Subject: motorised positioning stages for our testing laboratories

We buy equipment for a national network of public materials-testing laboratories. Technicians there still move samples past instruments by hand, and results differ between sites. We want a single-axis motorised positioning stage and will tender for 300 a year. It is a middle-priced product: cost counts, but repeatable readings count more.

The stage lies flat on a bench in a bay 600 mm long, 220 mm wide and 85 mm high up to the tooling plate, loose leads aside. One person lifts it, so 8.5 kg at most. Our benches have M4 holes in two rows 81 mm apart; in each row, pairs 403, 325 and 193 mm apart share one centre. Tooling plates take four M4 screws on 81 × 93 mm.

It carries 20 kg at up to 254 mm/s, pushes with 588 N steadily and 2,375 N in short peaks, and returns to a position within 0.02 mm. We need 160 mm between the limit signals as delivered, and must be able to widen that to 200 mm. Each signal stays on right up to the mechanical stop. A full-speed run into the stop must leave the stage usable. Rooms are dry, but grit falls from above and people lean on things: allow 200 N.

Our drives fix the motor: NEMA 23 face, 38.1 mm pilot, screws on a 47.14 mm square, shaft 9.517 × 25.4 mm, body 240 mm long and 63.5 mm square at its brake. It gives 0.56 N m continuous, 2.26 N m peak and 133 W at 3,000 rpm, has a 1,000-line encoder, and its shaft takes 89 N sideways. The limit signals need a 9-way D plug.

Bearings and limit sensors must be standard sizes that any site can buy. You are a small machine shop, so tooling must suit this volume, and your fitters work with hand tools.

**Design reasoning**

**What the brief loads**

1. **Four cases set the sizes.**
   - The payload presses with 200 N.
   - The peak push of 2,375 N may act at the tooling plate, above the drive line.
   - A hand leans on the top with 200 N.
   - The carriage runs into its stop at 254 mm/s with the motor still pushing.

**Turning 0.56 N m into 588 N**

2. **A ball screw moves the carriage.** A toothed belt pulling it directly would be simpler. Even a 16-tooth pulley of 5 mm pitch has a radius of 12.7 mm, so 0.56 N m gives only 44 N. A reducer would add cost and play.

3. **The lead is 5.08 mm, driven 1:1.**
   - Speed: 3,000 rpm × 5.08 mm / 60 = 254 mm/s. A 5 mm lead stops at 250.
   - Force: 2π × 0.56 N m × 0.85 / 5.08 mm = 588 N. A 10 mm lead gives 299 N.
   - Peak: 2.26 N m gives 2,375 N. The preloaded nut is rated at 3.5 kN.
   - One encoder count is 5.08 mm / 4,000 = 1.27 µm.

**Fitting a 240 mm motor into a 600 mm bay**

4. **The motor lies beside the stage, pointing back along it.** In line, the screw's free end, base, bearing housing, coupling and motor need about 740 mm. Underneath, the motor breaks the 85 mm height. Beside the base it costs only width.

5. **A 5 mm pitch belt, 9 mm wide, joins two 32-tooth pulleys.** Peak torque pulls 2.26 N m / 25.5 mm = 88.8 N, just inside the shaft's 89 N. A 28-tooth pulley would pull 101 N. Each strand is set to 44.4 N, so the return strand stays taut up to the peak. The 68-tooth belt gives 90 mm centres, which leaves 13 mm between brake housing and carriage. Belt play of 0.1 mm moves the carriage only 3 µm.

6. **The motor slides 8 mm inward and 2 mm outward.** Its screws pull into one steel nut plate inside the belt housing, and a jack screw through the end wall tensions the belt. Split taper bushes grip both shafts without keys and are tightened from the lid's side.

**Keeping the push from tipping the carriage**

7. **Two size-12 profile rails, 60 mm apart, carry four long ball blocks.** The wing tops stand 45 mm above the screw, so the peak push tips the carriage with 2,375 N × 45 mm = 107 N m. Over blocks 55.6 mm apart that is 961 N each, or 1,011 N with payload, against a rating of 3.72 kN.

8. **The carriage is a black-anodised 6061 channel, 105 × 90 × 27 mm.** Its 9 mm wings rise past the cover and hold the four M4 inserts. Each rail lies against a shoulder on the base, and the left blocks against a rib on the carriage.

9. **A separate nut block joins nut and carriage.** Four M5 screws clamp it with about 22 kN, which holds 4.4 kN at a friction of 0.2. A shim of 0.2 to 0.8 mm, picked at assembly, brings the nut to the screw's height, so machining errors don't bend the screw.

10. **The screw is held lengthwise at the belt end only.** A matched pair of 7001 angular-contact bearings takes thrust both ways. The 6900 bearing at the other end floats in its bore, so the screw can grow with heat. The shaft projects 16 mm there, so that an encoder can be added.

**Stopping at the ends**

11. **Two bumpers stand 14 mm proud at each end, giving 280 mm of travel.** Moving parts bring an estimated 5.3 J, mostly from the spinning ones. With rated thrust behind them, the bumpers give 4.6 mm: 5.3 J + 588 N × 4.6 mm equals ½ × 760 N/mm × 4.6². That is 3.5 kN. With peak thrust it is 8.0 mm and 6.1 kN.

12. **Two lever switches slide in a T-slot along the base.** They stand about 185 mm apart in carriage travel; each can move 20 mm outward, which gives about 225 mm. One steel cam trips both, and its tails, 31 and 76 mm long, hold each lever down until the bumpers are squeezed by 9 mm. The levers run in offset tracks, so each tail misses the other lever.

**Grit and a leaning hand**

13. **A ribbed cover runs between the wings.** A plain 3 mm plate would bend nearly 7 mm under 200 N even with clamped ends, and the carriage deck is 3 mm below. Two ribs, 6 × 7 mm, run in channels in the carriage with 2 mm beneath them. The metal clears the wings by 1.1 mm and so ends 1.1 mm short of the rails' outer edges; a felt strip 1 mm thick along each edge makes up all but 0.1 mm of that.

**Leads**

14. **No lead moves.** Motor and switches stay with the base. The 5 mm limit cable snaps into a groove in the base's flank, passes round the belt housing and is tied to the motor. All leads then share one spiral wrap and end in D plugs.

**Making 300 a year**

- Base and cover: 6063 extrusions. They use about 124 m and 132 m a year. Milling the base from solid would cut a 41 × 29 mm channel out of every bar. Ends and rail seats of the base are milled in one set-up.
- Carriage, nut block, end plate, bearing housing, belt housing and near switch bracket: milled 6061, with no moulds. Bearing seats are cut together with their locating faces or shoulders.
- Lid, shim, nut plate and far switch bracket: laser-cut sheet, tapped where needed.
- Retainer ring, spacers and locknut: turned steel. Cam: milled steel.
- Bought: rails, screw, bearings, belt, pulleys, bushes, bumpers, felt strips, switches, motor and plugs.

**Assembly**

1. Screw the rails against their shoulders and slide on the blocks. Put the square nuts in the T-slot and press in the dowels.
2. Fit bumpers, thrust bearings and retainer in the bearing housing; bolt it to the base.
3. Screw the nut block onto the nut and lock it. Fit the floating bearing and first spacer on the screw, push it through the thrust bearings, then add the second spacer and locknut.
4. Fit the end plate over the floating bearing.
5. Pick the shim, lower the carriage, and tighten the nut block at the drive end. Fit inserts and cam.
6. Fit belt housing, nut plate, motor, pulleys and belt. Tension the belt, tighten everything and close the lid.
7. Fit the switches and raise each under the cam until it clicks, then 0.4 mm more. Lay the leads, stick a felt strip along each edge of the cover and fit it.

For a new belt, move the limit cable aside, take off the lid, slacken the motor screws, keepers and jack screw, and slide the motor inward. The screw's pulley has no flanges, so the belt comes off there first.

**Check against the brief**

- Bay: met. About 512 mm long with the cable behind the lid, 193 mm wide over glands and motor slide, 74 mm high.
- Mass: estimated at 7 to 7.5 kg against 8.5; to be weighed.
- Bench and tooling holes: met, with feet 81 mm apart in pairs at 403, 325 and 193 mm, and inserts on 81 × 93 mm.
- 20 kg: met for a centred load, by the block loads above.
- 254 mm/s: met.
- 588 N steady: just reached at low speed if no more than 15% is lost, which is assumed; drag from preload and wipers is to be measured. Missed at full speed, where 133 W leave 0.42 N m, about 445 N. The motor is the buyer's, so I ask: is that enough at 254 mm/s, or can their drives run a stronger one?
- 2,375 N peak: met by belt, nut, nut block and guides; the motor's torque just reaches it on the same assumption. The thrust bearings' life under peaks is to be tested.
- Motor: its face and shaft fit, met. The shaft's 89 N holds only if the belt is tensioned exactly, at 88.8 N; to be tested. Hand tensioning won't hold 0.2%, so larger pulleys and a taller belt housing must be drawn, with screw and motor set higher: 36 teeth pull 78.9 N, but their belt reaches 29.8 mm below the screw's axis, which lies only 29 mm above the bench.
- 0.02 mm: to be tested, also warm. Over up to 350 mm the screw grows 4 µm per kelvin, so 5 K uses it all up; the carriage then needs a linear encoder, which the model lacks.
- Limit spacing: met if 160 mm is a minimum, with about 185 mm as delivered and up to about 225 mm when widened. I ask the buyer: if it must be exactly 160 mm, the cam needs longer tails. Signals held to the stop: met, though the far tail covers only 1.3 mm of its lever's width.
- Full-speed stop: with rated thrust, 3.5 kN just reaches the nut's rating; to be tested. Missed with peak thrust: 6.1 kN exceeds the rating and can shift the nut block, so the stage must then be checked. Each limit signal must switch off the motor's torque by hardware within 20 ms, as the near switch, moved fully outward, trips only 5.1 mm before the bumpers (5.1 mm / 254 mm/s = 20 ms), and a bypass must let the carriage back off. That leaves √(2 × 5.3 J × 760 N/mm) = 2.8 kN.
- 200 N on the cover: strength met, with about 74 MPa at mid-span if the ends are free, and at most about 120 MPa where the ribs stop if they are clamped, against 6063-T6's yield of about 170 MPa. With free ends it would bend 2.2 mm, more than the 2 mm gap; the screwed ends should reduce that, to be tested. Channels cut 1 mm deeper in the carriage would clear it, and aren't in the model yet. A hand on the motor pushes it 0.25 mm down onto the bench; the load on the belt housing's joint is still to be worked out.
- Grit: partly met. The cover and its felt strips shield the screw from above, and the rails but for their outermost 0.1 mm. The sides are open, and the blocks rely on their wipers; the nut has none in the model and must be ordered with them. The felt may brush the wings, so its wear is to be tested.
- Standard bearings and limit sensors: met. The screw's ends are machined to order.
- Limit plug: met.
- Hand tools: met, but the motor screws need a ball-end key held about 6° off axis, past the brake housing.
- Cost and tooling: not costed.

One more risk stays open: the brake sits on the motor, so a broken belt frees the screw. Lying flat, the carriage won't fall, but it can run on into the bumpers. I ask the buyer whether the screw needs a brake of its own.

**Next steps**

The model below doesn't have the torque cut-off; 1, 2 and the open points above hold up its release.

1. Settle the torque cut-off with the buyer's drive engineers and time it.
2. Test the wear of the cover's felt strips.
3. Get the buyer's answer on full-speed push before motors are ordered.

design.py (build123d, millimetres) builds the pieces and their assembly, and ends with product, the parts list, where each made piece names the folder of its shop programs. Its other words: bodies: what moves as one, the first standing still; joins: how the copies of a body hold; joints: a tree, each at 0 in the pose drawn; flexible: thin and springy; stops: copies that meet at the end of a range; couples: gears, screws, belts and cables; followers: pushed along until they touch; cables: drawn only; order: each copy with the way it comes from, and how far; show: about six seconds of the product at work; in_place: wound, tied or threaded where it sits; carries: the load of its use; yearly: how many are made in a year; spec: the ratings, loads, sizes and flows of such a product; drives: what moves each axis; tools: tool points with their payload; unit: two parts of one bought reducer or screw. Part 1 of 2:

FILE: design.py
"""Ball-screw positioning stage with a top cover and a folded-back servo motor."""

import math

from build123d import *


# Threads and fits
PITCH = {2: 0.4, 3: 0.5, 4: 0.7, 5: 0.8, 6: 1.0}
CLEAR = {3: 3.4, 4: 4.5, 5: 5.5}
CBORE = {3: 6, 4: 8, 5: 9}
LEAD_IN, EDGE = 0.5, 0.3
DRILL_POINT = 140
DOWEL_D, DOWEL_L, DOWEL_DEEP = 4, 10, 6  # ISO 2338
DOWEL_ENTERS, DOWEL_PILOT, PILOT_PAST = DOWEL_L - DOWEL_DEEP + 0.3, 3.8, 0.5
DOWEL_PRESS, DOWEL_SLIP = 3.98, 4.03  # reamed holes

# Base
BASE_L, BASE_W, FLANGE_T = 413, 88.9, 5
BODY_W = 73
FOOT_HOLE, FOOT_X = 5, 40.5
FOOT_Y = [y for end in (5, 44, 110) for y in (end, BASE_L - end)]
CHANNEL_W, CHANNEL_FLOOR, CHANNEL_R = 41, 7, 3
SEAT_Z, SHOULDER_H = 34, 2  # rail seats and their datum shoulders
SLOT_Z, SLOT_MOUTH, SLOT_LIP, SLOT_H, SLOT_DEEP = 22, 3.4, 1.6, 5.9, 4.5  # T-slot for DIN 562 M3 square nuts
WIRE_Z, WIRE_D, WIRE_MOUTH = 14.5, 5.6, 4.6  # groove that the limit cable snaps into
WIRE_X = BODY_W / 2 - 3
SCREW_Z = 29
END_SCREWS = [(side * x, z) for x, z in ((26, SCREW_Z), (29, 8.7)) for side in (-1, 1)]
END_TAP = 12
DOWELS = [(side * 26, 18.5) for side in (-1, 1)]
REAR_DOWELS = [(side * 31.5, 38) for side in (-1, 1)]  # locate the belt housing

# Miniature profile rails, size 12, with long blocks
RAIL_X, RAIL_L, RAIL_W, RAIL_H = 30, 410, 12, 8
RAIL_PITCH, RAIL_HOLES, RAIL_SINK, RAIL_TAP = 25, 16, 4.5, 5.5
RAIL_Y = [BASE_L / 2 + (k - (RAIL_HOLES - 1) / 2) * RAIL_PITCH for k in range(RAIL_HOLES)]
BLOCK_W, BLOCK_L, BLOCK_STEEL, BLOCK_TOP, BLOCK_GAP = 27, 45.4, 32.4, 13, 3
BLOCK_HOLES, BLOCK_TAP, BLOCK_Y = 20, 3.5, 27.8

# Carriage; its heights count from the face that lies on the blocks
CARRIAGE_AT, CARRIAGE_Z = 152.5, SEAT_Z + BLOCK_TOP
CARRIAGE_L, CARRIAGE_W, CARRIAGE_H, WING_W = 105, 90, 27, 9
DECK_H, HEAD_SEAT, NUT_HEAD_SEAT = 14, 7, 8.5
RIB_WAY_W, RIB_WAY_DEEP = 10, 6  # the cover's ribs pass here
RIB_H, RIB_DATUM, RIB_FREE = 1.5, RAIL_X - BLOCK_W / 2, 16.2  # the left blocks bear on the rib
KEY_W, KEY_DEEP, KEY_PLAY = 9, 2, 0.06  # cross slot that keys nut block and cam
WING_SCREW_X, DECK_SCREW_X = RAIL_X + BLOCK_HOLES / 2, RAIL_X - BLOCK_HOLES / 2
BLOCK_SCREW_Y = [end * BLOCK_Y + way * BLOCK_HOLES / 2 for end in (-1, 1) for way in (-1, 1)]
INSERTS = [(side * 40.5, end * 46.5) for side in (-1, 1) for end in (-1, 1)]
INSERT_D, INSERT_L, INSERT_BORE, INSERT_TAP = 6, 8, 4, 10
INSERT_RIM, INSERT_RIM_T, INSERT_SEAT, INSERT_SINK = 6.8, 0.8, 7, 0.9  # the rim lies just under the wing's top

# Ball screw, 0.625 x 0.200 inch, and its nut
SCREW_D, SCREW_ROOT, LEAD = 15.875, 12.7, 5.08
BALL_D, TURNS, COLLAR_L, THREAD_TO = 3.175, 80, 2, BASE_L - 1
THREAD_FROM = THREAD_TO - COLLAR_L - TURNS * LEAD
SHAFT_D, SHAFT_OUT, SHAFT_FLAT = 9.517, 16, 0.5
NUT_D, NUT_L, NOSE_D, NOSE_PITCH, NOSE_L = 30, 40, 24, 1.5, 16

# Nut block. Four M5 at 6 N m clamp its foot with 22 kN: it slips at 4.4 kN and lifts at 117 N m, against 2.4 kN and 39 N m at peak thrust.
NUT_BLOCK_W, NUT_BLOCK_L, NUT_BLOCK_UNDER, NUT_BLOCK_BORE = 32, 56, 18, 17.5
NUT_FACE = 10  # the nut bears this far beyond the carriage's middle
NOSE_TAP, NOSE_ROOM = 21, 23.5  # full thread to 16.5 behind a tap's lead of three pitches
SHIM_T, SHIM_R = 0.5, 1  # its thickness is picked from 0.2 to 0.8 at assembly, to bring the nut within 0.02 of the screw's height
SHIM_AT = NUT_BLOCK_L - NUT_FACE - NUT_BLOCK_W / 2  # middle of the square foot, from the carriage's toward the free end
NUT_BLOCK_TOP, TONGUE_H = CARRIAGE_Z - RIB_H - SHIM_T - SCREW_Z, 3.5
SHIM_HOLES, NUT_TAP = [(side * 11.5, way * 10) for side in (-1, 1) for way in (-1, 1)], 11
NUT_SCREWS = [(x, y - SHIM_AT) for x, y in SHIM_HOLES]

# End plate, with a 6900 bearing that floats in its bore
PLATE_T, PLATE_TOP, PLATE_LIFT, PLATE_SINK = 16, 64, 0.5, 6
FREE_BORE, FREE_D, FREE_W, FREE_Y = 10, 22, 6, -9
FREE_JOURNAL = 10.01  # ground to m5
CLIP_GROOVE, CLIP_SLOT, CLIP_T = 9.6, 1.1, 1  # DIN 471 10 x 1
ACCESSORY = [(side * 19.5, SCREW_Z + way * 16.25) for side in (-1, 1) for way in (-1, 1)]
ACCESSORY_TAP = 9.5
SPARE_HOLE, SPARE_D = (-12, 10.5), 3

BUMPER_D, BUMPER_L, BUMPER_POCKET, BUMPER_SUNK, BUMPER_SQUEEZE = 16, 20, 18.5, 6, 9
BUMPERS = [(side * 10.5, 53.5) for side in (-1, 1)]
BUMPER_OUT = BUMPER_L - BUMPER_SUNK
STUD_D, STUD_L, STUD_PLATE, STUD_TAP = 4, 6, 1.5, 7.1

# Bearing housing, with a matched pair of 7001 angular-contact bearings face to face; clamping their rings together gives the ground-in preload
HOUSING_T = 30
HOUSING_BACK = BASE_L + HOUSING_T
HOUSING_SINK = 5.5
THRUST_BORE, THRUST_D, THRUST_W = 12, 28, 8  # journal h5, seat H7, both rings clamped
LIP_T, LIP_D = 5, 23
THRUST_Y = BASE_L + LIP_T
RING_D, RING_PITCH, RING_L, RING_NOSE_D, RING_NOSE_L, RING_LEAD = 32, 1, 8.5, 27.5, 3.5, 0.7  # retainer ring
RING_REACH = HOUSING_T - LIP_T - 2 * THRUST_W - RING_NOSE_L  # the seated ring's thread ends this deep
RING_TAP = RING_REACH + 3.5 * RING_PITCH  # a tap's lead of three pitches, and half a turn to spare
RING_ROOM = RING_TAP + 1.5 * RING_PITCH
RING_LOCK_AT, RING_LOCK_L = 3.5, 10  # a set screw from below locks the ring
RING_LOCK_WALL = SCREW_Z - RING_D / 2 - PLATE_LIFT
PIN_HOLE, PIN_CIRCLE, PIN_DEEP = 2, 27, 3.5  # for a pin spanner
SPACER_D, SPACER_BORE, SPACER_L = 16, 12.05, THRUST_Y - THREAD_TO
LOCKNUT_D, LOCKNUT_L, LOCKNUT_PITCH, LOCKNUT_FLATS, FLATS_H = 22, 8, 1, 19, 4
LOCK_SCREW_AT, LOCK_ANGLES = 5, (-45, -135)
LOCKNUT_Y = THRUST_Y + 2 * THRUST_W + SPACER_L
GROOVE_D, GROOVE_OUT = 6, 18.5  # the limit cable climbs to this height along the left side

# Cover
COVER_L, COVER_W, COVER_T, COVER_Y = 440, 69.8, 3, -11.5
FELT_T = 1  # a felt strip along each edge reaches out over the rails, 0.1 short of the wings
COVER_GROOVES, COVER_PITCH, COVER_GROOVE_W, COVER_GROOVE_DEEP = 11, 6.55, 1.2, 0.6
COVER_RIB_X, COVER_RIB_W, COVER_RIB_H, COVER_RIB_L = CARRIAGE_W / 2 - WING_W - RIB_WAY_W / 2, 6, 7, 400  # two ribs carry a leaning hand
COVER_SCREW_X, COVER_END = 29, 4.5
COVER_TAP = 10.5
COVER_SCREW_Y = (COVER_Y + COVER_END, COVER_Y + COVER_L - COVER_END)

# Belt drive, HTD 5M, 1:1. Peak torque pulls 88.8 N, within the 89 N that the motor's shaft may carry;
# the jack screw sets 44.4 N a strand (a plucked strand sounds 210 Hz), so that the return strand stays taut up to the peak.
BELT_PITCH, BELT_TEETH, BELT_W, BELT_BACK, PULLEY_TEETH = 5, 68, 9, 1.17, 32
CENTRES = (BELT_TEETH - PULLEY_TEETH) * BELT_PITCH / 2
PITCH_R = PULLEY_TEETH * BELT_PITCH / (2 * math.pi)
PULLEY_OD, PULLEY_FACE, PULLEY_FLANGE, PULLEY_RIM, PULLEY_RIM_T = 49.79, 11, 54, 44, 1
RECESS_D, RECESS_AT = 28, 1  # room for the bush's flange; heights count from the belt's middle toward the lid
BUSH_D, BUSH_TAPER, BUSH_FROM, BUSH_TO, BUSH_SLIT = 12.5, 4, -6.5, 2, 1  # split taper bush, drawn tight from the lid's side
BUSH_FLANGE, BUSH_FLANGE_T, BUSH_CIRCLE, BUSH_SCREWS = 26, 2.5, 20, (0, 120, 240)
BELT_Y = 455.5
MOTOR_Y, MOTOR_Z = 435.5, 32
BELT_SLOPE = math.degrees(math.asin((MOTOR_Z - SCREW_Z) / CENTRES))
MOTOR_X = CENTRES * math.cos(math.radians(BELT_SLOPE))

# Belt housing; its depths count from the lid
CASE_L, CASE_H, CASE_T, LID_T, LID_R = 163, 63, 28, 2, 1
CASE_X = (CASE_L - BODY_W) / 2
LID_Y = MOTOR_Y + CASE_T
STEP_X, STEP_AT = BODY_W / 2 + 0.2, LID_Y - HOUSING_BACK
ROOM_D, ROOM_DEEP, STRAND_WAY, HEAD_ROOM = 54.6, STEP_AT - 4, 8.5, 9  # room for the screw's pulley, both strands and the housing's screws
SLIDE_IN, SLIDE_OUT = 8, 2  # the motor slides in slots, to fit and tension the belt
SLIDE, SLIDE_AT = SLIDE_IN + SLIDE_OUT, (SLIDE_OUT - SLIDE_IN) / 2
NUT_PLATE_L, NUT_PLATE_W, NUT_PLATE_T, NUT_PLATE_R, NUT_PLATE_HOLE = 61, 55, 5, 4, 28
NUT_PLATE_AT = (NUT_PLATE_W - NUT_PLATE_L) / 2
KEEPERS, KEEPER_SLOT, KEEPER_WASHER_T = [(-25, way * 16.5) for way in (-1, 1)], 4, 0.5  # two screws hold the nut plate and lock its setting
JACK_TAP = 10  # a screw through the end wall draws the nut plate outward
WELL_L, WELL_H, WELL_DEEP, WELL_R = NUT_PLATE_L + SLIDE + 0.5, NUT_PLATE_W + 1, CASE_T - 5, 4.5  # room for the nut plate
WELL_X, JACK_AT = MOTOR_X + NUT_PLATE_AT + SLIDE_AT, WELL_DEEP - NUT_PLATE_T / 2
LOCKNUT_HOLE, PILOT_SLOT = 26, 38.2
LID_SCREWS = [(x, MOTOR_Z + way * z) for x, z in ((CASE_X - 78, 27.5), (38, 10), (CASE_X + 78, 27.5)) for way in (-1, 1)]
LID_TAP = 7.5
NOTCH_X, NOTCH_L = -35.5, 11  # the limit cable leaves the left side here
TOP_HOLE_AT, TOP_TAP = 24, 6

# Servo motor, NEMA 23; its lengths run back from the flange's face
NEMA_W, NEMA_HOLES, PILOT_D, PILOT_H, MOTOR_SHAFT_L, MOTOR_FLAT_L = 57.2, 47.14, 38.1, 2.5, 25.4, 16
MOTOR_FLANGE_T, MOTOR_BODY_L, SHIELD_L, BRAKE_CASE_L, CAP_L = 8, 99.3, 37.3, 40, 55.3
BRAKE_W, SHIELD_R, MOTOR_RELIEF, RELIEF_R, MOTOR_FLUTES = 63.5, 1.5, 4.8, 2, (-14, -8, 8, 14)
BODY_END = MOTOR_FLANGE_T + MOTOR_BODY_L
SHIELD_END = BODY_END + SHIELD_L
BRAKE_END = SHIELD_END + BRAKE_CASE_L
CAP_END = BRAKE_END + CAP_L
STATOR_D, WINDING_D, WINDING_BORE, MAGNET_D, STACK_L = 50, 42, 32, 30, 75
ROTOR_BORE, ROTOR_BEARING_D, ROTOR_BEARING_W = 10, 26, 8
BRAKE_ROOM, BRAKE_D, BRAKE_WALL, BRAKE_COIL_L, BRAKE_PLATE_T, AIR_GAP = 57, 54, 6, 20, 3, 0.1
ARMATURE_AT = BRAKE_END - BRAKE_WALL - BRAKE_COIL_L
ENCODER_D, ENCODER_AT = 44, BRAKE_END + 6
MOTOR_HOLES = [(a * NEMA_HOLES / 2, b * NEMA_HOLES / 2) for a in (-1, 1) for b in (-1, 1)]
CAP_SCREWS = MOTOR_HOLES[1:3]
GLAND_L, GLAND_THREAD = 20, 12
BRAKE_GLAND_AT, CAP_GLAND_AT, CAP_GLAND_APART = 165.5, 219.5, 26
WASHER_T = 0.8

# Limit switches, 20 x 10 subminiature, on brackets that slide in the T-slot
SWITCH_Y, SWITCH_DROP = (94, 274), 2.5
SWITCH_Z = SLOT_Z - SWITCH_DROP
SWITCH_L, SWITCH_H, SWITCH_T, SWITCH_FOOT, SWITCH_HOLES = 19.8, 10.2, 6.4, 2.9, 9.5
HINGE, LEVER_L, LEVER_W, LEVER_LIFT, LEVER_NOSE = (-8.6, 7.6), 15, 3.6, 12.5, 1.45
TERMINALS, TERMINAL_L = (-8, 0.8, 8), 6.4  # COM, NO, NC
BRACKET_HEAD, BRACKET_TAIL, BRACKET_H, BRACKET_R = 13, 25, 11, 1
BRACKET_T = (4.5, 2)  # near and far: each lever has a track of its own
BRACKET_SCREWS, BRACKET_LIFT, BRACKET_FLOOR, BRACKET_SINK = (13.5, 20), 2, 2, 6.2  # upright slots set each switch 1 up or down
SWITCH_X = [-BODY_W / 2 - t - SWITCH_T / 2 for t in BRACKET_T]
NOSE_AT = HINGE[0] + LEVER_L  # from a switch's middle to its pressed nose

# Cam: its head trips either switch, and a tail in that switch's track holds it down until the bumpers are fully squeezed.
# Above its fixing holes a lever stands free at 15.5 at most, trips between 11.5 and 9.9 (10.4 as drawn), and bottoms 0.8 further down.
# Under the cam, each bracket is raised until its switch clicks and then 0.4 more, so that the pressed lever lies midway between click and stop.
CAM_L, CAM_FLAT, CAM_T, CAM_FOOT, CAM_RISE, CAM_R, CAM_TAP = 32, 8, 9, 6.3, 5.5, 2.2, 6.5
CAM_RELIEF = 1  # the foot clears the base's flank by 1.5
CAM_X, CAM_Z = SWITCH_X[0] - LEVER_W / 2, SWITCH_Z + 10
CAM_H, CAM_HOLE = CARRIAGE_Z + KEY_DEEP - CAM_Z, -WING_SCREW_X - CAM_X
NEAR_GAP, FAR_GAP, TAIL_LEAD = 0.8, 1.2, 3  # each tail clears the other switch's lever; the long far one swings further in the key's play
NEAR_TRACK, FAR_TRACK = SWITCH_X[1] - SWITCH_X[0] - NEAR_GAP, LEVER_W + FAR_GAP  # from the cam's outer face: where the one ends and the other begins
CLOSEST = CARRIAGE_L / 2 + BUMPER_OUT - BUMPER_SQUEEZE  # from an end of the base to the carriage's middle
NEAR_TAIL = math.ceil(SWITCH_Y[0] - NOSE_AT - CLOSEST)
FAR_TAIL = math.ceil(BASE_L - CLOSEST - SWITCH_Y[1] - NOSE_AT)  # it overhangs the carriage, above the near switch's bracket

# Harness and labels
POWER_D, FEEDBACK_D, BRAKE_LEAD_D, LIMIT_D, WIRE = 5.5, 5.5, 3.5, 5, 1.2
JACKET_Y, SLIT_Y = SWITCH_Y[0] - 15, SWITCH_Y[1] + 24  # the limit cable's jacket fills the groove past both switches; each pair leaves it outboard of its switch, which can slide 20 outward
TIE_Y, TIE_W, TIE_T, TIE_BEND = (407.5, 347), 4.8, 1.3, 10
TIED_AT = (NEMA_W / 2 + LIMIT_D / 2 + 0.1, -11)  # the limit cable under the ties, from the motor's axis
WRAP_D, WRAP_T, WRAP_PITCH, WRAP_GAP = 14.2, 0.7, 10, 1
WRAP_PATH = [(185, 233, 7.5), (205, 241, 7.5), (222, 255, 9), (229, 274, 14), (224, 291, 21), (208, 302, 30), (185, 299, 41), (161, 280, 52), (144, 252, 61), (136, 226, 65), (134, 203, 64)]
HOOD_T, LARGE_JACKS, SMALL_JACKS, LARGE_HOOD, SMALL_HOOD = 15.5, 47.04, 25, 40, 34  # D-subminiature shells B and E
POWER_PLUG = Location((153, 192, 81), (55, -27, -46))
FEEDBACK_PLUG = Location((213, 216, 84), (10, 22, 3))
LIMIT_PLUG = Location((196, 251, 83), (-3, -2, -96))
LABEL_T, STAGE_LABEL, STAGE_LABEL_AT, MOTOR_LABEL = 0.15, (53, 15.5), (7, 55.5), (30, 40)

# Ratings
MOTOR_RATED, MOTOR_PEAK, MOTOR_RPM, EFFICIENCY = 0.56, 2.26, 3000, 0.85  # N m; at full speed the motor's 133 W give 0.42
THRUST_PER_NM = 2000 * math.pi * EFFICIENCY / LEAD
NEAR_STOP = BUMPER_OUT + CARRIAGE_L / 2 - CARRIAGE_AT
FAR_STOP = BASE_L - BUMPER_OUT - CARRIAGE_L / 2 - CARRIAGE_AT
TRIP = CAM_FLAT / 2 - NOSE_AT  # from a switch's middle to the carriage's, with the lever fully pressed
NEAR_LIMIT, FAR_LIMIT = SWITCH_Y[0] + TRIP - CARRIAGE_AT, SWITCH_Y[1] - TRIP - CARRIAGE_AT

UP = (Align.CENTER, Align.CENTER, Align.MIN)
DOWN = (Align.CENTER, Align.CENTER, Align.MAX)


def turned(*outline):
    """A solid of revolution about z, from its (radius, z) outline."""
    with BuildPart() as part:
        with BuildSketch(Plane.XZ):
            Polygon(*outline, align=None)
        revolve(axis=Axis.Z)
    return part.part


def drill_depth(d, thread):
    return thread + 2 * PITCH[d]


def point_length(d):
    return d / 2 / math.tan(math.radians(DRILL_POINT / 2))


def tapped(d, thread):
    """A blind tapped hole that runs down from z = 0, with its tap drill."""
    core, deep = d - PITCH[d], drill_depth(d, thread)
    return turned((0, 0), (d / 2, 0), (d / 2, -thread), (core / 2, -thread), (core / 2, -deep), (0, -deep - point_length(core)))


def reamed(d, deep):
    """A blind dowel hole that runs down from z = 0, with its lead-in and its pilot drill."""
    pilot = DOWEL_PILOT / 2
    return turned((0, 0), (d / 2 + EDGE, 0), (d / 2, -EDGE), (d / 2, -deep), (pilot, -deep), (pilot, -deep - PILOT_PAST), (0, -deep - PILOT_PAST - point_length(2 * pilot)))


def facing(origin, way):
    """A place whose z points out of a face."""
    return Location(Plane(origin, z_dir=way))


def base_section(stock=0.0):
    """The extruded section; stock is left on the underside and the rail seats."""
    flank, shoulder = BODY_W / 2, RAIL_X - RAIL_W / 2
    with BuildSketch() as section:
        Polygon((0, -stock), (BASE_W / 2, -stock), (BASE_W / 2, FLANGE_T), (flank, FLANGE_T), (flank, SEAT_Z + stock), (shoulder + stock, SEAT_Z + stock), (shoulder + stock, SEAT_Z + SHOULDER_H), (CHANNEL_W / 2, SEAT_Z + SHOULDER_H), (CHANNEL_W / 2, CHANNEL_FLOOR), (0, CHANNEL_FLOOR), align=None)
        fillet(section.vertices().sort_by_distance((CHANNEL_W / 2, CHANNEL_FLOOR))[0], CHANNEL_R)
        with Locations((flank, SLOT_Z)):
            Rectangle(2 * SLOT_DEEP, SLOT_MOUTH, mode=Mode.SUBTRACT)
        with Locations((flank - (SLOT_LIP + SLOT_DEEP) / 2, SLOT_Z)):
            RectangleRounded(SLOT_DEEP - SLOT_LIP, SLOT_H, 0.4, mode=Mode.SUBTRACT)
        with Locations((WIRE_X, WIRE_Z)):
            Circle(WIRE_D / 2, mode=Mode.SUBTRACT)
            Rectangle(WIRE_D, WIRE_MOUTH, align=(Align.MIN, Align.CENTER), mode=Mode.SUBTRACT)
        mirror(about=Plane.YZ)
    return section.sketch


def make_base():
    section = Plane.XZ * base_section()
    with BuildPart() as base:
        extrude(section, amount=BASE_L, dir=(0, 1, 0))
        with Locations(*[(side * FOOT_X, y, FLANGE_T) for side in (-1, 1) for y in FOOT_Y]):
            Hole(FOOT_HOLE / 2, FLANGE_T)
        with Locations(*[(side * RAIL_X, y, SEAT_Z) for side in (-1, 1) for y in RAIL_Y]):
            add(tapped(3, RAIL_TAP), mode=Mode.SUBTRACT)
        for y, way in ((0, -1), (BASE_L, 1)):
            with Locations(*[facing((x, y, z), (0, way, 0)) for x, z in END_SCREWS]):
                add(tapped(5, END_TAP), mode=Mode.SUBTRACT)
            with Locations(*[facing((x, y, z), (0, way, 0)) for x, z in DOWELS]):
                add(reamed(DOWEL_PRESS, DOWEL_DEEP), mode=Mode.SUBTRACT)
    return base.part


def make_end_plate():
    """z = 0 lies on the base; y is the height."""
    with BuildPart() as plate:
        with BuildSketch():
            with Locations((0, PLATE_LIFT)):
                Rectangle(BODY_W, PLATE_TOP - PLATE_LIFT, align=(Align.CENTER, Align.MIN))
        extrude(amount=PLATE_T)
        with Locations((0, SCREW_Z, PLATE_T)):
            Hole(FREE_D / 2)
        chamfer(plate.edges().filter_by(GeomType.CIRCLE), LEAD_IN)
        with Locations(*[(x, y, PLATE_T) for x, y in END_SCREWS]):
            CounterBoreHole(CLEAR[5] / 2, CBORE[5] / 2, PLATE_SINK)
        with Locations(*[(x, y, PLATE_T) for x, y in ACCESSORY]):
            add(tapped(4, ACCESSORY_TAP), mode=Mode.SUBTRACT)
        with Locations((*SPARE_HOLE, PLATE_T)):
            Hole(SPARE_D / 2)
        with Locations(*[facing((x, y, 0), (0, 0, -1)) for x, y in DOWELS]):
            add(reamed(DOWEL_SLIP, DOWEL_ENTERS), mode=Mode.SUBTRACT)
        with Locations(*BUMPERS):
            Cylinder(BUMPER_POCKET / 2, BUMPER_SUNK, align=UP, mode=Mode.SUBTRACT)
        with Locations(*[facing((x, y, BUMPER_SUNK), (0, 0, -1)) for x, y in BUMPERS]):
            add(tapped(STUD_D, STUD_TAP), mode=Mode.SUBTRACT)
        with Locations(*[facing((side * COVER_SCREW_X, PLATE_TOP, -COVER_SCREW_Y[0]), (0, 1, 0)) for side in (-1, 1)]):
            add(tapped(4, COVER_TAP), mode=Mode.SUBTRACT)
    return plate.part


def make_bearing_housing():
    """z = 0 carries the belt housing; y is the height."""
    seat, core, floor = THRUST_D / 2, (RING_D - RING_PITCH) / 2, HOUSING_T - LIP_T
    with BuildPart() as housing:
        with BuildSketch():
            with Locations((0, PLATE_LIFT)):
                Rectangle(BODY_W, PLATE_TOP - PLATE_LIFT, align=(Align.CENTER, Align.MIN))
        extrude(amount=HOUSING_T)
        with Locations((0, SCREW_Z, 0)):
            add(turned((0, 0), (RING_D / 2 + EDGE, 0), (RING_D / 2, EDGE), (RING_D / 2, RING_TAP), (core, RING_TAP), (core, RING_ROOM), (seat + LEAD_IN, RING_ROOM), (seat, RING_ROOM + LEAD_IN), (seat, floor), (LIP_D / 2, floor), (LIP_D / 2, HOUSING_T), (0, HOUSING_T)), mode=Mode.SUBTRACT)
        with Locations(*[facing((x, y, 0), (0, 0, -1)) for x, y in END_SCREWS]):
            CounterBoreHole(CLEAR[5] / 2, CBORE[5] / 2, HOUSING_SINK)
        with Locations(*[facing((x, y, 0), (0, 0, -1)) for x, y in ACCESSORY]):
            add(tapped(4, ACCESSORY_TAP), mode=Mode.SUBTRACT)
        with Locations(*[facing((x, y, 0), (0, 0, -1)) for x, y in REAR_DOWELS]):
            add(reamed(DOWEL_PRESS, DOWEL_DEEP), mode=Mode.SUBTRACT)
        with Locations(*[(x, y, HOUSING_T) for x, y in DOWELS]):
            add(reamed(DOWEL_SLIP, DOWEL_ENTERS), mode=Mode.SUBTRACT)
        with Locations(*[(x, y, HOUSING_T) for x, y in BUMPERS]):
            Cylinder(BUMPER_POCKET / 2, BUMPER_SUNK, align=DOWN, mode=Mode.SUBTRACT)
        with Locations(*[(x, y, HOUSING_T - BUMPER_SUNK) for x, y in BUMPERS]):
            add(tapped(STUD_D, STUD_TAP), mode=Mode.SUBTRACT)
        with Locations(*[facing((side * COVER_SCREW_X, PLATE_TOP, HOUSING_BACK - COVER_SCREW_Y[1]), (0, 1, 0)) for side in (-1, 1)]):
            add(tapped(4, COVER_TAP), mode=Mode.SUBTRACT)
        with Locations(facing((0, PLATE_LIFT, RING_LOCK_AT), (0, -1, 0))):
            Hole(4 / 2, RING_LOCK_WALL + 2)
        with BuildSketch(Plane((-WIRE_X, WIRE_Z, HOUSING_T), x_dir=(-1, 0, 0), z_dir=(0, GROOVE_OUT - WIRE_Z, -HOUSING_T))):  # groove for the limit cable
            Circle(GROOVE_D / 2)
            Rectangle(GROOVE_D, GROOVE_D, align=(Align.MIN, Align.CENTER))
        extrude(amount=HOUSING_T + GROOVE_D, both=True, mode=Mode.SUBTRACT)
    return housing.part


def make_carriage():
    with BuildPart() as carriage:
        with BuildSketch(Plane.XZ):
            Rectangle(CARRIAGE_W, CARRIAGE_H, align=(Align.CENTER, Align.MIN))
            with Locations((0, DECK_H)):  # the cover passes between the wings
                Rectangle(CARRIAGE_W - 2 * WING_W, CARRIAGE_H, align=(Align.CENTER, Align.MIN), mode=Mode.SUBTRACT)
            with Locations((-COVER_RIB_X, DECK_H), (COVER_RIB_X, DECK_H)):
                Rectangle(RIB_WAY_W, RIB_WAY_DEEP, align=(Align.CENTER, Align.MAX), mode=Mode.SUBTRACT)
            with Locations((-RIB_DATUM, 0)):
                Rectangle(RIB_DATUM + RIB_FREE, RIB_H, align=(Align.MIN, Align.MAX))
        extrude(amount=CARRIAGE_L / 2, both=True)
        with Locations((0, 0, KEY_DEEP)):
            Box(CARRIAGE_W, KEY_W, KEY_DEEP + RIB_H, align=DOWN, mode=Mode.SUBTRACT)
        with Locations(*[(side * WING_SCREW_X, y, CARRIAGE_H) for side in (-1, 1) for y in (*BLOCK_SCREW_Y, 0)]):
            CounterBoreHole(CLEAR[3] / 2, CBORE[3] / 2, CARRIAGE_H - HEAD_SEAT)
        with Locations(*[(side * DECK_SCREW_X, y, DECK_H) for side in (-1, 1) for y in BLOCK_SCREW_Y]):
            CounterBoreHole(CLEAR[3] / 2, CBORE[3] / 2, DECK_H - HEAD_SEAT)
        with Locations(*[(x, y, DECK_H) for x, y in NUT_SCREWS]):
            CounterBoreHole(CLEAR[5] / 2, CBORE[5] / 2, DECK_H - NUT_HEAD_SEAT)
        with Locations(*[(x, y, CARRIAGE_H) for x, y in INSERTS]):
            add(tapped(INSERT_D, INSERT_TAP), mode=Mode.SUBTRACT)
            Hole(INSERT_SEAT / 2, INSERT_SINK)
    return carriage.part


def make_nut_block():
    """The screw runs along z, toward the free end; y is the height, and z = 0 the carriage's middle."""
    nose, core, bore = NOSE_D / 2, (NOSE_D - NOSE_PITCH) / 2, NUT_BLOCK_BORE / 2
    with BuildPart() as block:
        with BuildSketch(Plane.XY.offset(-NUT_FACE)):
            with Locations((0, -NUT_BLOCK_UNDER)):
                Rectangle(NUT_BLOCK_W, NUT_BLOCK_UNDER + NUT_BLOCK_TOP, align=(Align.CENTER, Align.MIN))
        extrude(amount=NUT_BLOCK_L)
        with Locations((0, 0, -NUT_FACE)):
            add(turned((0, 0), (nose, 0), (nose, NOSE_TAP), (core, NOSE_TAP), (core, NOSE_ROOM), (bore, NOSE_ROOM), (bore, NUT_BLOCK_L), (0, NUT_BLOCK_L)), mode=Mode.SUBTRACT)
        with Locations((0, NUT_BLOCK_TOP, 0)):  # the tongue sets the block square, and lets it float sideways
            Box(NUT_BLOCK_W, TONGUE_H, KEY_W - KEY_PLAY, align=(Align.CENTER, Align.MIN, Align.CENTER))
        with Locations(*[facing((x, NUT_BLOCK_TOP, -y), (0, 1, 0)) for x, y in NUT_SCREWS]):
            add(tapped(5, NUT_TAP), mode=Mode.SUBTRACT)
        with Locations(facing((0, -NUT_BLOCK_UNDER, 0), (0, -1, 0))):  # set screw that locks the nut
            Hole(4 / 2, NUT_BLOCK_UNDER)
    return block.part


def make_nut_shim():
    with BuildPart() as shim:
        with BuildSketch():
            RectangleRounded(NUT_BLOCK_W, NUT_BLOCK_W, SHIM_R)
            with Locations(*SHIM_HOLES):
                Circle(CLEAR[5] / 2, mode=Mode.SUBTRACT)
        extrude(amount=SHIM_T)
    return shim.part


def cover_section():
    with BuildSketch() as section:
        Rectangle(COVER_W, COVER_T, align=(Align.CENTER, Align.MIN))
        with Locations((-COVER_RIB_X, 0), (COVER_RIB_X, 0)):
            Rectangle(COVER_RIB_W, COVER_RIB_H, align=(Align.CENTER, Align.MAX))
        fillet(section.vertices(), 0.4)
        with Locations((0, COVER_T)):
            with GridLocations(COVER_PITCH, 1, COVER_GROOVES, 1):
                Polygon((-COVER_GROOVE_W / 2, 0), (0, -COVER_GROOVE_DEEP), (COVER_GROOVE_W / 2, 0), align=None, mode=Mode.SUBTRACT)
    return section.sketch


def make_cover():
    section = Plane.XZ * cover_section()
    with BuildPart() as cover:
        extrude(section, amount=COVER_L / 2, both=True)
        with GridLocations(1, COVER_RIB_L + COVER_L, 1, 2):  # the ends lie flat on the plates
            Box(COVER_W, COVER_L, COVER_RIB_H, align=DOWN, mode=Mode.SUBTRACT)
        with GridLocations(2 * COVER_SCREW_X, COVER_L - 2 * COVER_END, 2, 2):
            Hole(CLEAR[4] / 2)
    return cover.part


def belt_room():
    """Round the screw's pulley and along both strands; the island between them stiffens the housing and carries the lid."""
    on_screw, along = Location((0, SCREW_Z), BELT_SLOPE), (Align.MIN, Align.CENTER)
    with BuildSketch() as island:
        with Locations(on_screw):
            Rectangle(CENTRES, ROOM_D - 2 * STRAND_WAY, align=along)
            Circle(ROOM_D / 2, mode=Mode.SUBTRACT)
    with BuildSketch() as room:
        with Locations(on_screw * Pos(CENTRES / 2, 0)):
            SlotCenterToCenter(CENTRES, ROOM_D)
        add(island.sketch, mode=Mode.SUBTRACT)
    return room.sketch


def make_belt_housing():
    """z = 0 carries the lid; y is the height."""
    room = belt_room()
    with BuildPart() as case:
        with Locations((CASE_X, MOTOR_Z, 0)):
            Box(CASE_L, CASE_H, CASE_T, align=UP)
        with Locations((STEP_X, MOTOR_Z, STEP_AT)):  # step for the bearing housing
            Box(CASE_L, CASE_H, CASE_T, align=(Align.MAX, Align.CENTER, Align.MIN), mode=Mode.SUBTRACT)
        extrude(room, amount=ROOM_DEEP, dir=(0, 0, 1), mode=Mode.SUBTRACT)
        with Locations(*ACCESSORY):
            Cylinder(HEAD_ROOM / 2, ROOM_DEEP, align=UP, mode=Mode.SUBTRACT)
        with BuildSketch():
            with Locations((WELL_X, MOTOR_Z)):
                RectangleRounded(WELL_L, WELL_H, WELL_R)
        extrude(amount=WELL_DEEP, mode=Mode.SUBTRACT)
        with BuildSketch():
            with Locations((MOTOR_X + SLIDE_AT, MOTOR_Z)):
                SlotCenterToCenter(SLIDE, PILOT_SLOT)  # NEMA 23 pilot
                with Locations(*MOTOR_HOLES):
                    SlotCenterToCenter(SLIDE, CLEAR[4])
            with Locations(*[(MOTOR_X + x, MOTOR_Z + y) for x, y in KEEPERS]):
                Circle(3 / 2)
            with Locations((0, SCREW_Z)):
                Circle(LOCKNUT_HOLE / 2)
            with Locations(*ACCESSORY):
                Circle(CLEAR[4] / 2)
        extrude(amount=CASE_T, mode=Mode.SUBTRACT)
        chamfer([e for e in case.faces().sort_by(Axis.Z)[-1].inner_wires().sort_by(SortBy.LENGTH)[-1].edges()], LEAD_IN)
        with BuildSketch(Plane.XY.offset(STEP_AT)):
            with Locations((NOTCH_X - GROOVE_D / 2, GROOVE_OUT)):
                SlotCenterToCenter(GROOVE_D, GROOVE_D)
        extrude(amount=-NOTCH_L, mode=Mode.SUBTRACT)
        with Locations(*[facing((x, y, 0), (0, 0, -1)) for x, y in LID_SCREWS]):
            add(tapped(3, LID_TAP), mode=Mode.SUBTRACT)
        with Locations(facing((CASE_X, MOTOR_Z + CASE_H / 2, TOP_HOLE_AT), (0, 1, 0))):
            add(tapped(4, TOP_TAP), mode=Mode.SUBTRACT)
        with Locations(*[(x, y, STEP_AT) for x, y in REAR_DOWELS]):
            add(reamed(DOWEL_SLIP, DOWEL_ENTERS), mode=Mode.SUBTRACT)
        with Locations(facing((CASE_X + CASE_L / 2, MOTOR_Z, JACK_AT), (1, 0, 0))):
            Hole(CLEAR[3] / 2, CASE_X + CASE_L / 2 - MOTOR_X)
    return case.part


def make_lid():
    with BuildPart() as lid:
        with BuildSketch():
            with Locations((CASE_X, MOTOR_Z)):
                RectangleRounded(CASE_L, CASE_H, LID_R)
            with Locations(*LID_SCREWS):
                Circle(CLEAR[3] / 2, mode=Mode.SUBTRACT)
        extrude(amount=LID_T)
    return lid.part


def make_nut_plate():
    """The origin lies on the motor's axis; x points away from the stage."""
    with BuildPart() as plate:
        with BuildSketch():
            with Locations((NUT_PLATE_AT, 0)):
                RectangleRounded(NUT_PLATE_L, NUT_PLATE_W, NUT_PLATE_R)
            Circle(NUT_PLATE_HOLE / 2, mode=Mode.SUBTRACT)
            with Locations(*[(x - SLIDE_AT, y) for x, y in KEEPERS]):
                SlotCenterToCenter(SLIDE, KEEPER_SLOT, mode=Mode.SUBTRACT)
        extrude(amount=NUT_PLATE_T)
        with Locations(*MOTOR_HOLES):
            Hole(4 / 2)
        with Locations(facing((NUT_PLATE_W / 2, 0, NUT_PLATE_T / 2), (1, 0, 0))):
            add(tapped(3, JACK_TAP), mode=Mode.SUBTRACT)
    return plate.part


def make_retainer_ring():
    bore, rim, lead = LIP_D / 2, RING_D / 2, RING_LEAD
    with BuildPart() as ring:
        add(turned((bore, 0), (RING_NOSE_D / 2, 0), (RING_NOSE_D / 2, RING_NOSE_L), (rim - lead, RING_NOSE_L), (rim, RING_NOSE_L + lead), (rim, RING_L), (bore, RING_L)))
        with Locations((0, 0, RING_L)):
            with PolarLocations(PIN_CIRCLE / 2, 4):
                add(turned((0, 0), (PIN_HOLE / 2, 0), (PIN_HOLE / 2, -PIN_DEEP), (0, -PIN_DEEP - point_length(PIN_HOLE))), mode=Mode.SUBTRACT)
    return ring.part


def make_spacer():
    with BuildPart() as spacer:
        with BuildSketch():
            Circle(SPACER_D / 2)
            Circle(SPACER_BORE / 2, mode=Mode.SUBTRACT)
        extrude(amount=SPACER_L)
        chamfer(spacer.edges().filter_by(GeomType.CIRCLE), EDGE)
    return spacer.part


def make_locknut():
    with BuildPart() as nut:
        Cylinder(LOCKNUT_D / 2, LOCKNUT_L, align=UP)
        chamfer(nut.edges().filter_by(GeomType.CIRCLE).sort_by(Axis.Z)[0], LEAD_IN)
        with Locations((0, 0, LOCKNUT_L)):  # spanner flats
            with PolarLocations(LOCKNUT_FLATS / 2, 2):
                Box(LOCKNUT_D, LOCKNUT_D, FLATS_H, align=(Align.MIN, Align.CENTER, Align.MAX), mode=Mode.SUBTRACT)
        Hole(THRUST_BORE / 2)
        with Locations(*[radial(angle, LOCKNUT_D / 2, LOCK_SCREW_AT) for angle in LOCK_ANGLES]):
            Hole(3 / 2, LOCKNUT_D / 2 - 2)
    return nut.part


def radial(angle, radius, z):
    """A place whose z points outward from the z axis."""
    return Rot(0, 0, angle) * Location((radius, 0, z), (0, 90, 0))


def bracket_plate(thickness, corner=0.0):
    """z = 0 lies on the base's flank; the origin is on the T-slot's line, at the switch's middle."""
    with BuildPart() as plate:
        with BuildSketch() as outline:
            with Locations((-BRACKET_HEAD, 0)):
                Rectangle(BRACKET_HEAD + BRACKET_TAIL, BRACKET_H, align=(Align.MIN, Align.CENTER))
            if corner:
                fillet(outline.vertices(), corner)
            with Locations(*[(x, 0) for x in BRACKET_SCREWS]):
                SlotCenterToCenter(BRACKET_LIFT, CLEAR[3], rotation=90, mode=Mode.SUBTRACT)
        extrude(amount=thickness)
        with Locations(*[(way * SWITCH_HOLES / 2, -SWITCH_DROP) for way in (-1, 1)]):
            Hole(2 / 2)
    return plate.part


def make_switch_bracket():
    """The near one, thick enough to sink its screws' heads."""
    plate, (first, last) = bracket_plate(BRACKET_T[0]), BRACKET_SCREWS
    with BuildPart() as bracket:
        add(plate)
        with BuildSketch(Plane.XY.offset(BRACKET_FLOOR)):
            with Locations(((first + last) / 2, 0)):
                RectangleRounded(last - first + BRACKET_SINK, BRACKET_LIFT + BRACKET_SINK, BRACKET_SINK / 2)
        extrude(amount=BRACKET_T[0], mode=Mode.SUBTRACT)
    return bracket.part


def make_far_switch_bracket():
    return bracket_plate(BRACKET_T[1], BRACKET_R)


def cam_outline():
    """x runs toward the motor's end, y = 0 is the face that presses the levers."""
    stem, near, far = (KEY_W - KEY_PLAY) / 2, NEAR_TAIL + TAIL_LEAD, -FAR_TAIL - TAIL_LEAD
    with BuildSketch() as outline:
        Polygon((-FAR_TAIL, 0), (NEAR_TAIL, 0), (near, TAIL_LEAD), (near, CAM_FOOT), (stem, CAM_FOOT), (stem, CAM_H), (-stem, CAM_H), (-stem, CAM_FOOT), (far, CAM_FOOT), (far, TAIL_LEAD), align=None)
        fillet(outline.vertices().sort_by_distance((0, CAM_FOOT))[:2], CAM_R)
    return outline.sketch


def make_cam():
    """z = 0 is the outer face."""
    outline, beyond = cam_outline(), FAR_TAIL + TAIL_LEAD
    with BuildPart() as cam:
        extrude(outline, amount=CAM_T, dir=(0, 0, 1))
        with Locations((0, 0, CAM_T)):
            Box(2 * beyond, CAM_FOOT + CAM_R, CAM_RELIEF, align=(Align.CENTER, Align.MIN, Align.MAX), mode=Mode.SUBTRACT)
        for way, track in ((1, NEAR_TRACK), (-1, FAR_TRACK)):  # beside each tail lies the other switch's ramp
            with BuildSketch(Plane.XY.offset(track)):
                Polygon(*[(way * x, y) for x, y in ((CAM_FLAT / 2, 0), (beyond, 0), (beyond, CAM_FOOT), (CAM_L / 2, CAM_FOOT), (CAM_L / 2, CAM_RISE))][::way], align=None)
            extrude(amount=way * CAM_T, mode=Mode.SUBTRACT)
        with Locations(facing((0, CAM_H, CAM_HOLE), (0, 1, 0))):
            add(tapped(3, CAM_TAP), mode=Mode.SUBTRACT)
    return cam.part


# Bought: guides, screw, bearings and belt drive; their balls aren't drawn


def rail_section(play=0.0):
    w, waist, h = RAIL_W / 2 + play, RAIL_W / 2 - 1 + play, RAIL_H
    with BuildSketch(Plane.XZ) as section:
        Polygon((0, -play), (w, -play), (w, 3.6), (waist, 4.6), (waist, 5.4), (w, 6.4), (w, h - 0.4 + play), (w - 0.4, h + play), (0, h + play), align=None)
        mirror(about=Plane.YZ)
    return section.sketch


def make_rail():
    section = rail_section()
    with BuildPart() as rail:
        extrude(section, amount=RAIL_L / 2, both=True)
        with Locations((0, 0, RAIL_H)):
            with GridLocations(1, RAIL_PITCH, 1, RAIL_HOLES):
                CounterBoreHole(3.5 / 2, CBORE[3] / 2, RAIL_SINK)
    return rail.part


def make_ball_block():
    track = rail_section(0.15)
    with BuildPart() as block:
        with Locations((0, 0, BLOCK_GAP)):
            Box(BLOCK_W, BLOCK_STEEL, BLOCK_TOP - BLOCK_GAP, align=UP)
            chamfer(block.edges().filter_by(Axis.Y).group_by(Axis.Z)[-1], 0.3)
            Box(BLOCK_W - 0.8, BLOCK_L, BLOCK_TOP - BLOCK_GAP - 0.5, align=UP)  # end caps with their wipers
        extrude(track, amount=BLOCK_L, both=True, mode=Mode.SUBTRACT)
        with Locations((0, 0, BLOCK_TOP)):
            with GridLocations(BLOCK_HOLES, BLOCK_HOLES, 2, 2):
                Hole(3 / 2, BLOCK_TAP)
    return block.part


def screw_turn():
    """One turn of the rolled right-hand ball track."""
    track = (SCREW_ROOT + BALL_D) / 2
    with BuildPart() as turn:
        Cylinder(SCREW_D / 2, LEAD, align=UP)
        for z in (-LEAD, 0, LEAD):
            with BuildLine() as helix:
                Helix(LEAD, LEAD, track, center=(0, 0, z))
            with BuildSketch(Plane.XZ):
                with Locations((track, z)):
                    Circle(BALL_D / 2)
            sweep(path=helix.line, is_frenet=True, mode=Mode.SUBTRACT)
    return turn.part


def make_ball_screw():
    """z runs along the travel, from the base's near end."""
    tip, end, step = -PLATE_T - SHAFT_OUT, BELT_Y + PULLEY_FACE / 2, BELT_Y + BUSH_FROM
    shaft, free, fixed, root, crest = SHAFT_D / 2, FREE_JOURNAL / 2, THRUST_BORE / 2, SCREW_ROOT / 2, SCREW_D / 2
    clip, shoulder = FREE_Y - CLIP_SLOT, FREE_Y + FREE_W
    with BuildPart() as screw:
        add(turned((0, tip), (shaft - 0.8, tip), (shaft, tip + 0.8), (shaft, clip - 2.3), (free, clip - 2), (free, clip), (CLIP_GROOVE / 2, clip), (CLIP_GROOVE / 2, FREE_Y), (free, FREE_Y), (free, shoulder), (root - 0.1, shoulder), (root - 0.1, THREAD_FROM), (0, THREAD_FROM)))
        add(turned((0, THREAD_TO - COLLAR_L), (crest, THREAD_TO - COLLAR_L), (crest, THREAD_TO), (fixed, THREAD_TO), (fixed, step - 0.5), (fixed - 0.5, step), (shaft, step), (shaft, end - 0.5), (shaft - 0.5, end), (0, end)))
        with Locations(*[(0, 0, THREAD_FROM + k * LEAD) for k in range(TURNS)]):
            add(screw_turn())
    return screw.part


def make_ball_nut():
    """z = 0 bears on the nut block."""
    bore, flat = SCREW_D / 2 + 0.2, NUT_D / 2 - 4.5
    with BuildPart() as nut:
        add(turned((bore, -NOSE_L), (NOSE_D / 2 - 1, -NOSE_L), (NOSE_D / 2, 1 - NOSE_L), (NOSE_D / 2, 0), (NUT_D / 2, 0), (NUT_D / 2, NUT_L - 1), (NUT_D / 2 - 1, NUT_L), (bore + 2, NUT_L), (bore + 2, NUT_L - 1), (bore, NUT_L - 1)))
        with Locations(facing((0, -flat, NUT_L / 2), (0, -1, 0))):
            Cylinder(NUT_L / 2 - 3, NUT_D, align=UP, mode=Mode.SUBTRACT)  # flat for the return tube
        with BuildSketch(Plane.XZ.offset(flat)):
            with Locations((0, NUT_L / 2)):
                SlotOverall(22, 4, rotation=50)
        extrude(amount=3)
        with BuildSketch(Plane.XZ.offset(flat)):  # the tube's clamp
            with Locations((0, NUT_L / 2)):
                RectangleRounded(17, 6, 1, rotation=-40)
        extrude(amount=3.5)
        with Locations(*[facing((way * 4.4, -flat - 3.5, NUT_L / 2 - way * 3.7), (0, -1, 0)) for way in (-1, 1)]):
            Cylinder(1.8, 0.8, align=UP)
    return nut.part


def bearing_split(bore, outside):
    return bore / 2 + 0.16 * (outside - bore)


def make_inner_ring(bore, outside, width):
    a, b = bore / 2, bearing_split(bore, outside)
    return turned((a + 0.3, 0), (b, 0), (b, width), (a + 0.3, width), (a, width - 0.3), (a, 0.3))


def make_outer_ring(bore, outside, width):
    """With the balls and the two seals, which lie back from its faces."""
    a, c = bearing_split(bore, outside) + 0.05, outside / 2
    b = c - 0.15 * (outside - bore)
    return turned((a, 0.4), (b, 0.4), (b, 0), (c - 0.3, 0), (c, 0.3), (c, width - 0.3), (c - 0.3, width), (b, width), (b, width - 0.4), (a, width - 0.4))


def make_circlip():
    inner, lug = CLIP_GROOVE / 2, 3.3
    with BuildPart() as clip:
        with BuildSketch():
            with Locations((0, 0.36)):
                Circle(inner + 1.44)
            with Locations((0, -0.6 * inner)):
                Rectangle(8.4, inner + lug, align=(Align.CENTER, Align.MAX))
            Circle(inner + lug, mode=Mode.INTERSECT)
            Circle(inner, mode=Mode.SUBTRACT)
            Rectangle(2.4, 2 * (inner + lug), align=(Align.CENTER, Align.MAX), mode=Mode.SUBTRACT)
            with Locations((-2.7, -6), (2.7, -6)):
                Circle(0.75, mode=Mode.SUBTRACT)
        extrude(amount=CLIP_T)
    return clip.part


def taper(z):
    """The radius of the bush's cone."""
    return BUSH_D / 2 + (z - BUSH_FROM) * math.tan(math.radians(BUSH_TAPER))


def bush_screw_places(z):
    return [Rot(0, 0, angle) * Pos(BUSH_CIRCLE / 2, 0, z) for angle in BUSH_SCREWS]

def make_pulley(flanged):
    """The motor's pulley guides the belt; the screw's is plain, so that the belt slides on and off."""
    with BuildSketch() as groove:
        Polygon((0.3, 1.85), (-2.16, 1.53), (-2.16, -1.53), (0.3, -1.85), align=None)
        fillet(groove.vertices().sort_by(Axis.X)[:2], 1.48)
    with BuildPart() as pulley:
        with BuildSketch():
            Circle(PULLEY_OD / 2)
            with PolarLocations(PULLEY_OD / 2, PULLEY_TEETH, start_angle=180 / PULLEY_TEETH - BELT_SLOPE):
                add(groove.sketch, mode=Mode.SUBTRACT)
        extrude(amount=PULLEY_FACE / 2, both=True)
        if flanged:
            with Locations(*[(0, 0, way * (PULLEY_FACE + PULLEY_RIM_T) / 2) for way in (-1, 1)]):
                Cylinder(PULLEY_FLANGE / 2, PULLEY_RIM_T)
                Cylinder(PULLEY_RIM / 2, PULLEY_RIM_T, mode=Mode.SUBTRACT)
        add(turned((0, BUSH_FROM), (BUSH_D / 2, BUSH_FROM), (taper(RECESS_AT), RECESS_AT), (RECESS_D / 2, RECESS_AT), (RECESS_D / 2, PULLEY_FACE), (0, PULLEY_FACE)), mode=Mode.SUBTRACT)
        with Locations(*bush_screw_places(0)):
            Hole(3 / 2)
    return pulley.part


def make_taper_bush():
    bore, rim, top = SHAFT_D / 2, BUSH_FLANGE / 2, BUSH_TO + BUSH_FLANGE_T
    with BuildPart() as bush:
        add(turned((bore, BUSH_FROM + EDGE), (bore + EDGE, BUSH_FROM), (BUSH_D / 2, BUSH_FROM), (taper(BUSH_TO), BUSH_TO), (rim, BUSH_TO), (rim, top), (bore, top)))
        Box(BUSH_FLANGE, BUSH_SLIT, BUSH_FLANGE, align=(Align.MAX, Align.CENTER, Align.CENTER), mode=Mode.SUBTRACT)
        with Locations(*bush_screw_places(0)):
            Hole(CLEAR[3] / 2)
        with PolarLocations(BUSH_CIRCLE / 2, 2, start_angle=-60, angular_range=240):  # tapped, to jack it out again
            Hole(3 / 2)
    return bush.part


def belt_point(s, h):
    """The point that lies s along the belt, from the bottom of the screw's pulley, and h outside the pitch line."""
    r = PITCH_R
    half = CENTRES + math.pi * r
    if s >= half:
        x, y = belt_point(s - half, h)
        return CENTRES - x, -y
    if s < CENTRES:
        return s, r + h
    turn = (s - CENTRES) / r
    return CENTRES + (r + h) * math.sin(turn), (r + h) * math.cos(turn)


def make_belt():
    flank = [(0.58, -2.51), (1.07, -2.18), (1.44, -1.54), (1.7, -0.55)]
    tooth = [(-u, h) for u, h in flank[::-1]] + flank + [(BELT_PITCH / 2, -0.55)]
    with BuildPart() as belt:
        with BuildSketch():
            with Locations((CENTRES / 2, 0)):
                SlotCenterToCenter(CENTRES, 2 * (PITCH_R + BELT_BACK))
            Polygon(*[belt_point((k + 0.5) * BELT_PITCH + u, h) for k in range(BELT_TEETH) for u, h in tooth][::-1], align=None, mode=Mode.SUBTRACT)
        extrude(amount=BELT_W / 2, both=True)
    return belt.part


# Bought: the servo motor; z = 0 is the face of its flange, y points down


def make_motor_flange():
    with BuildPart() as flange:
        with BuildSketch():
            RectangleRounded(NEMA_W, NEMA_W, 2.5)
        extrude(amount=-MOTOR_FLANGE_T)
        Cylinder(PILOT_D / 2, PILOT_H, align=UP)
        chamfer(flange.edges().sort_by(Axis.Z)[-1], LEAD_IN)
        Cylinder(ROTOR_BEARING_D / 2, ROTOR_BEARING_W, align=DOWN, mode=Mode.SUBTRACT)
        Hole(ROTOR_BORE / 2 + 0.5)
        with Locations(*MOTOR_HOLES):
            Hole(5 / 2)
    return flange.part


def make_motor_body():
    corner = NEMA_HOLES / 2 + 10 - MOTOR_RELIEF
    flat = NEMA_HOLES - 2 * MOTOR_RELIEF
    with BuildPart() as body:
        with BuildSketch(Plane.XY.offset(-MOTOR_FLANGE_T)):
            Rectangle(NEMA_W - 2 * RELIEF_R, NEMA_W - 2 * RELIEF_R)
            for turn in (0, 90):
                RectangleRounded(NEMA_W, flat, RELIEF_R, rotation=turn)
            with GridLocations(2 * corner, 2 * corner, 2, 2):  # room for the flange screws
                RectangleRounded(20, 20, MOTOR_RELIEF, mode=Mode.SUBTRACT)
            with PolarLocations(NEMA_W / 2 + 0.4, 4):
                with Locations(*[(0, y) for y in MOTOR_FLUTES]):
                    Circle(1.6, mode=Mode.SUBTRACT)
            Circle(STATOR_D / 2, mode=Mode.SUBTRACT)
        extrude(amount=-MOTOR_BODY_L)
    return body.part


def motor_tube(outside, bore, length):
    with BuildPart() as tube:
        with Locations((0, 0, -MOTOR_FLANGE_T - MOTOR_BODY_L / 2)):
            Cylinder(outside / 2, length)
            Cylinder(bore / 2, length, mode=Mode.SUBTRACT)
    return tube.part


def make_motor_stator():
    return motor_tube(STATOR_D, WINDING_D, STACK_L)


def make_motor_winding():
    return motor_tube(WINDING_D, WINDING_BORE, STACK_L + 14)


def make_motor_rotor():
    shaft, journal, middle = SHAFT_D / 2, ROTOR_BORE / 2, MOTOR_FLANGE_T + MOTOR_BODY_L / 2
    tail = ENCODER_AT + 10
    with BuildPart() as rotor:
        add(turned((0, -tail), (journal, -tail), (journal, -BODY_END), (journal + 1.5, -BODY_END), (journal + 1.5, -ROTOR_BEARING_W), (journal, -ROTOR_BEARING_W), (journal, 0), (shaft, 0), (shaft, MOTOR_SHAFT_L - 0.5), (shaft - 0.5, MOTOR_SHAFT_L), (0, MOTOR_SHAFT_L)))
        with BuildSketch(Plane.XY.offset(-middle)):  # eight magnets
            Circle(MAGNET_D / 2)
            with PolarLocations(MAGNET_D / 2, 8):
                Rectangle(5, 1.2, mode=Mode.SUBTRACT)
        extrude(amount=STACK_L / 2 - 2, both=True)
        with Locations(*[radial(angle, shaft - SHAFT_FLAT, MOTOR_SHAFT_L) for angle in (0, 90)]):
            Box(2 * MOTOR_FLAT_L, SHAFT_D, SHAFT_D, align=UP, mode=Mode.SUBTRACT)
    return rotor.part


def make_motor_shield():
    with BuildPart() as shield:
        with Locations((0, 0, -BODY_END)):
            Box(BRAKE_W, BRAKE_W, SHIELD_L, align=DOWN)
            fillet(shield.edges().group_by(Axis.Z)[-1], SHIELD_R)
            chamfer(shield.edges().group_by(Axis.Z)[0], 0.6)
            Cylinder(ROTOR_BEARING_D / 2, ROTOR_BEARING_W, align=DOWN, mode=Mode.SUBTRACT)
            Hole(ROTOR_BEARING_D / 2 - 2, SHIELD_L)
        with Locations((0, 0, -SHIELD_END)):
            Cylinder(BRAKE_ROOM / 2, SHIELD_L - ROTOR_BEARING_W - 3, align=UP, mode=Mode.SUBTRACT)
    return shield.part


def make_brake_housing():
    with BuildPart() as housing:
        with Locations((0, 0, -SHIELD_END)):
            Box(BRAKE_W, BRAKE_W, BRAKE_CASE_L, align=DOWN)
            chamfer(housing.edges(), 0.6)
            Cylinder(BRAKE_ROOM / 2, BRAKE_CASE_L - BRAKE_WALL, align=DOWN, mode=Mode.SUBTRACT)
            Hole(ROTOR_BORE / 2 + 1, BRAKE_CASE_L)
        with Locations(facing((BRAKE_W / 2, 0, -BRAKE_GLAND_AT), (1, 0, 0))):
            Hole(GLAND_THREAD / 2, 6)
        with Locations(*[(x, y, -BRAKE_END) for x, y in CAP_SCREWS]):
            Hole(3 / 2, 9)
    return housing.part


def make_brake_magnet():
    """The coil body, with the fixed friction plate on three posts."""
    stack = 2 * BRAKE_PLATE_T + 3 * AIR_GAP
    with BuildPart() as magnet:
        with Locations((0, 0, -ARMATURE_AT)):
            Cylinder(BRAKE_D / 2, BRAKE_COIL_L, align=DOWN)
            with PolarLocations(BRAKE_D / 2 - 3.5, 3):
                Cylinder(2.5, stack, align=UP)
        with Locations((0, 0, stack - ARMATURE_AT)):
            Cylinder(BRAKE_D / 2, BRAKE_PLATE_T, align=UP)
            Hole(ROTOR_BORE / 2 + 5, BRAKE_CASE_L)
    return magnet.part


def make_brake_armature():
    with BuildPart() as armature:
        with BuildSketch(Plane.XY.offset(AIR_GAP - ARMATURE_AT)):
            Circle(BRAKE_D / 2)
            Circle(ROTOR_BORE / 2 + 5, mode=Mode.SUBTRACT)
            with PolarLocations(BRAKE_D / 2 - 3.5, 3):
                Circle(2.5, mode=Mode.SUBTRACT)
        extrude(amount=BRAKE_PLATE_T)
    return armature.part


def make_brake_disc():
    with BuildPart() as disc:
        with Locations((0, 0, BRAKE_PLATE_T + 2 * AIR_GAP - ARMATURE_AT)):
            Cylinder(BRAKE_D / 2 - 7, BRAKE_PLATE_T, align=UP)
            Cylinder(ROTOR_BORE / 2 + 4, 3 * BRAKE_PLATE_T, align=UP)
            Hole(ROTOR_BORE / 2, 3 * BRAKE_PLATE_T)
    return disc.part


def make_encoder_board():
    with BuildPart() as board:
        with Locations((0, 0, -ENCODER_AT)):
            Cylinder(ENCODER_D / 2, 1.6, align=UP)
            with PolarLocations(ENCODER_D / 2 - 3, 3, start_angle=60):
                Cylinder(2, ENCODER_AT - BRAKE_END, align=UP)
            Hole(ROTOR_BORE / 2 + 2, 2)
            with Locations((0, ENCODER_D / 2 - 6, 0)):  # read head, forked over the disc
                Box(10, 10, 7, align=DOWN)
            with Locations((0, 0, -2.5)):
                Cylinder(ENCODER_D / 2 - 4, 2, align=DOWN, mode=Mode.SUBTRACT)
            with Locations((ENCODER_D / 2 - 2.5, 0, 0)):  # socket for the feedback cable
                Box(3, 12, 6, align=DOWN)
    return board.part


def make_encoder_disc():
    with BuildPart() as disc:
        with Locations((0, 0, -ENCODER_AT - 3)):
            Cylinder(ENCODER_D / 2 - 5, 1, align=DOWN)
            Cylinder(ROTOR_BORE / 2 + 3, 7, align=DOWN)
            Hole(ROTOR_BORE / 2, 7)
    return disc.part
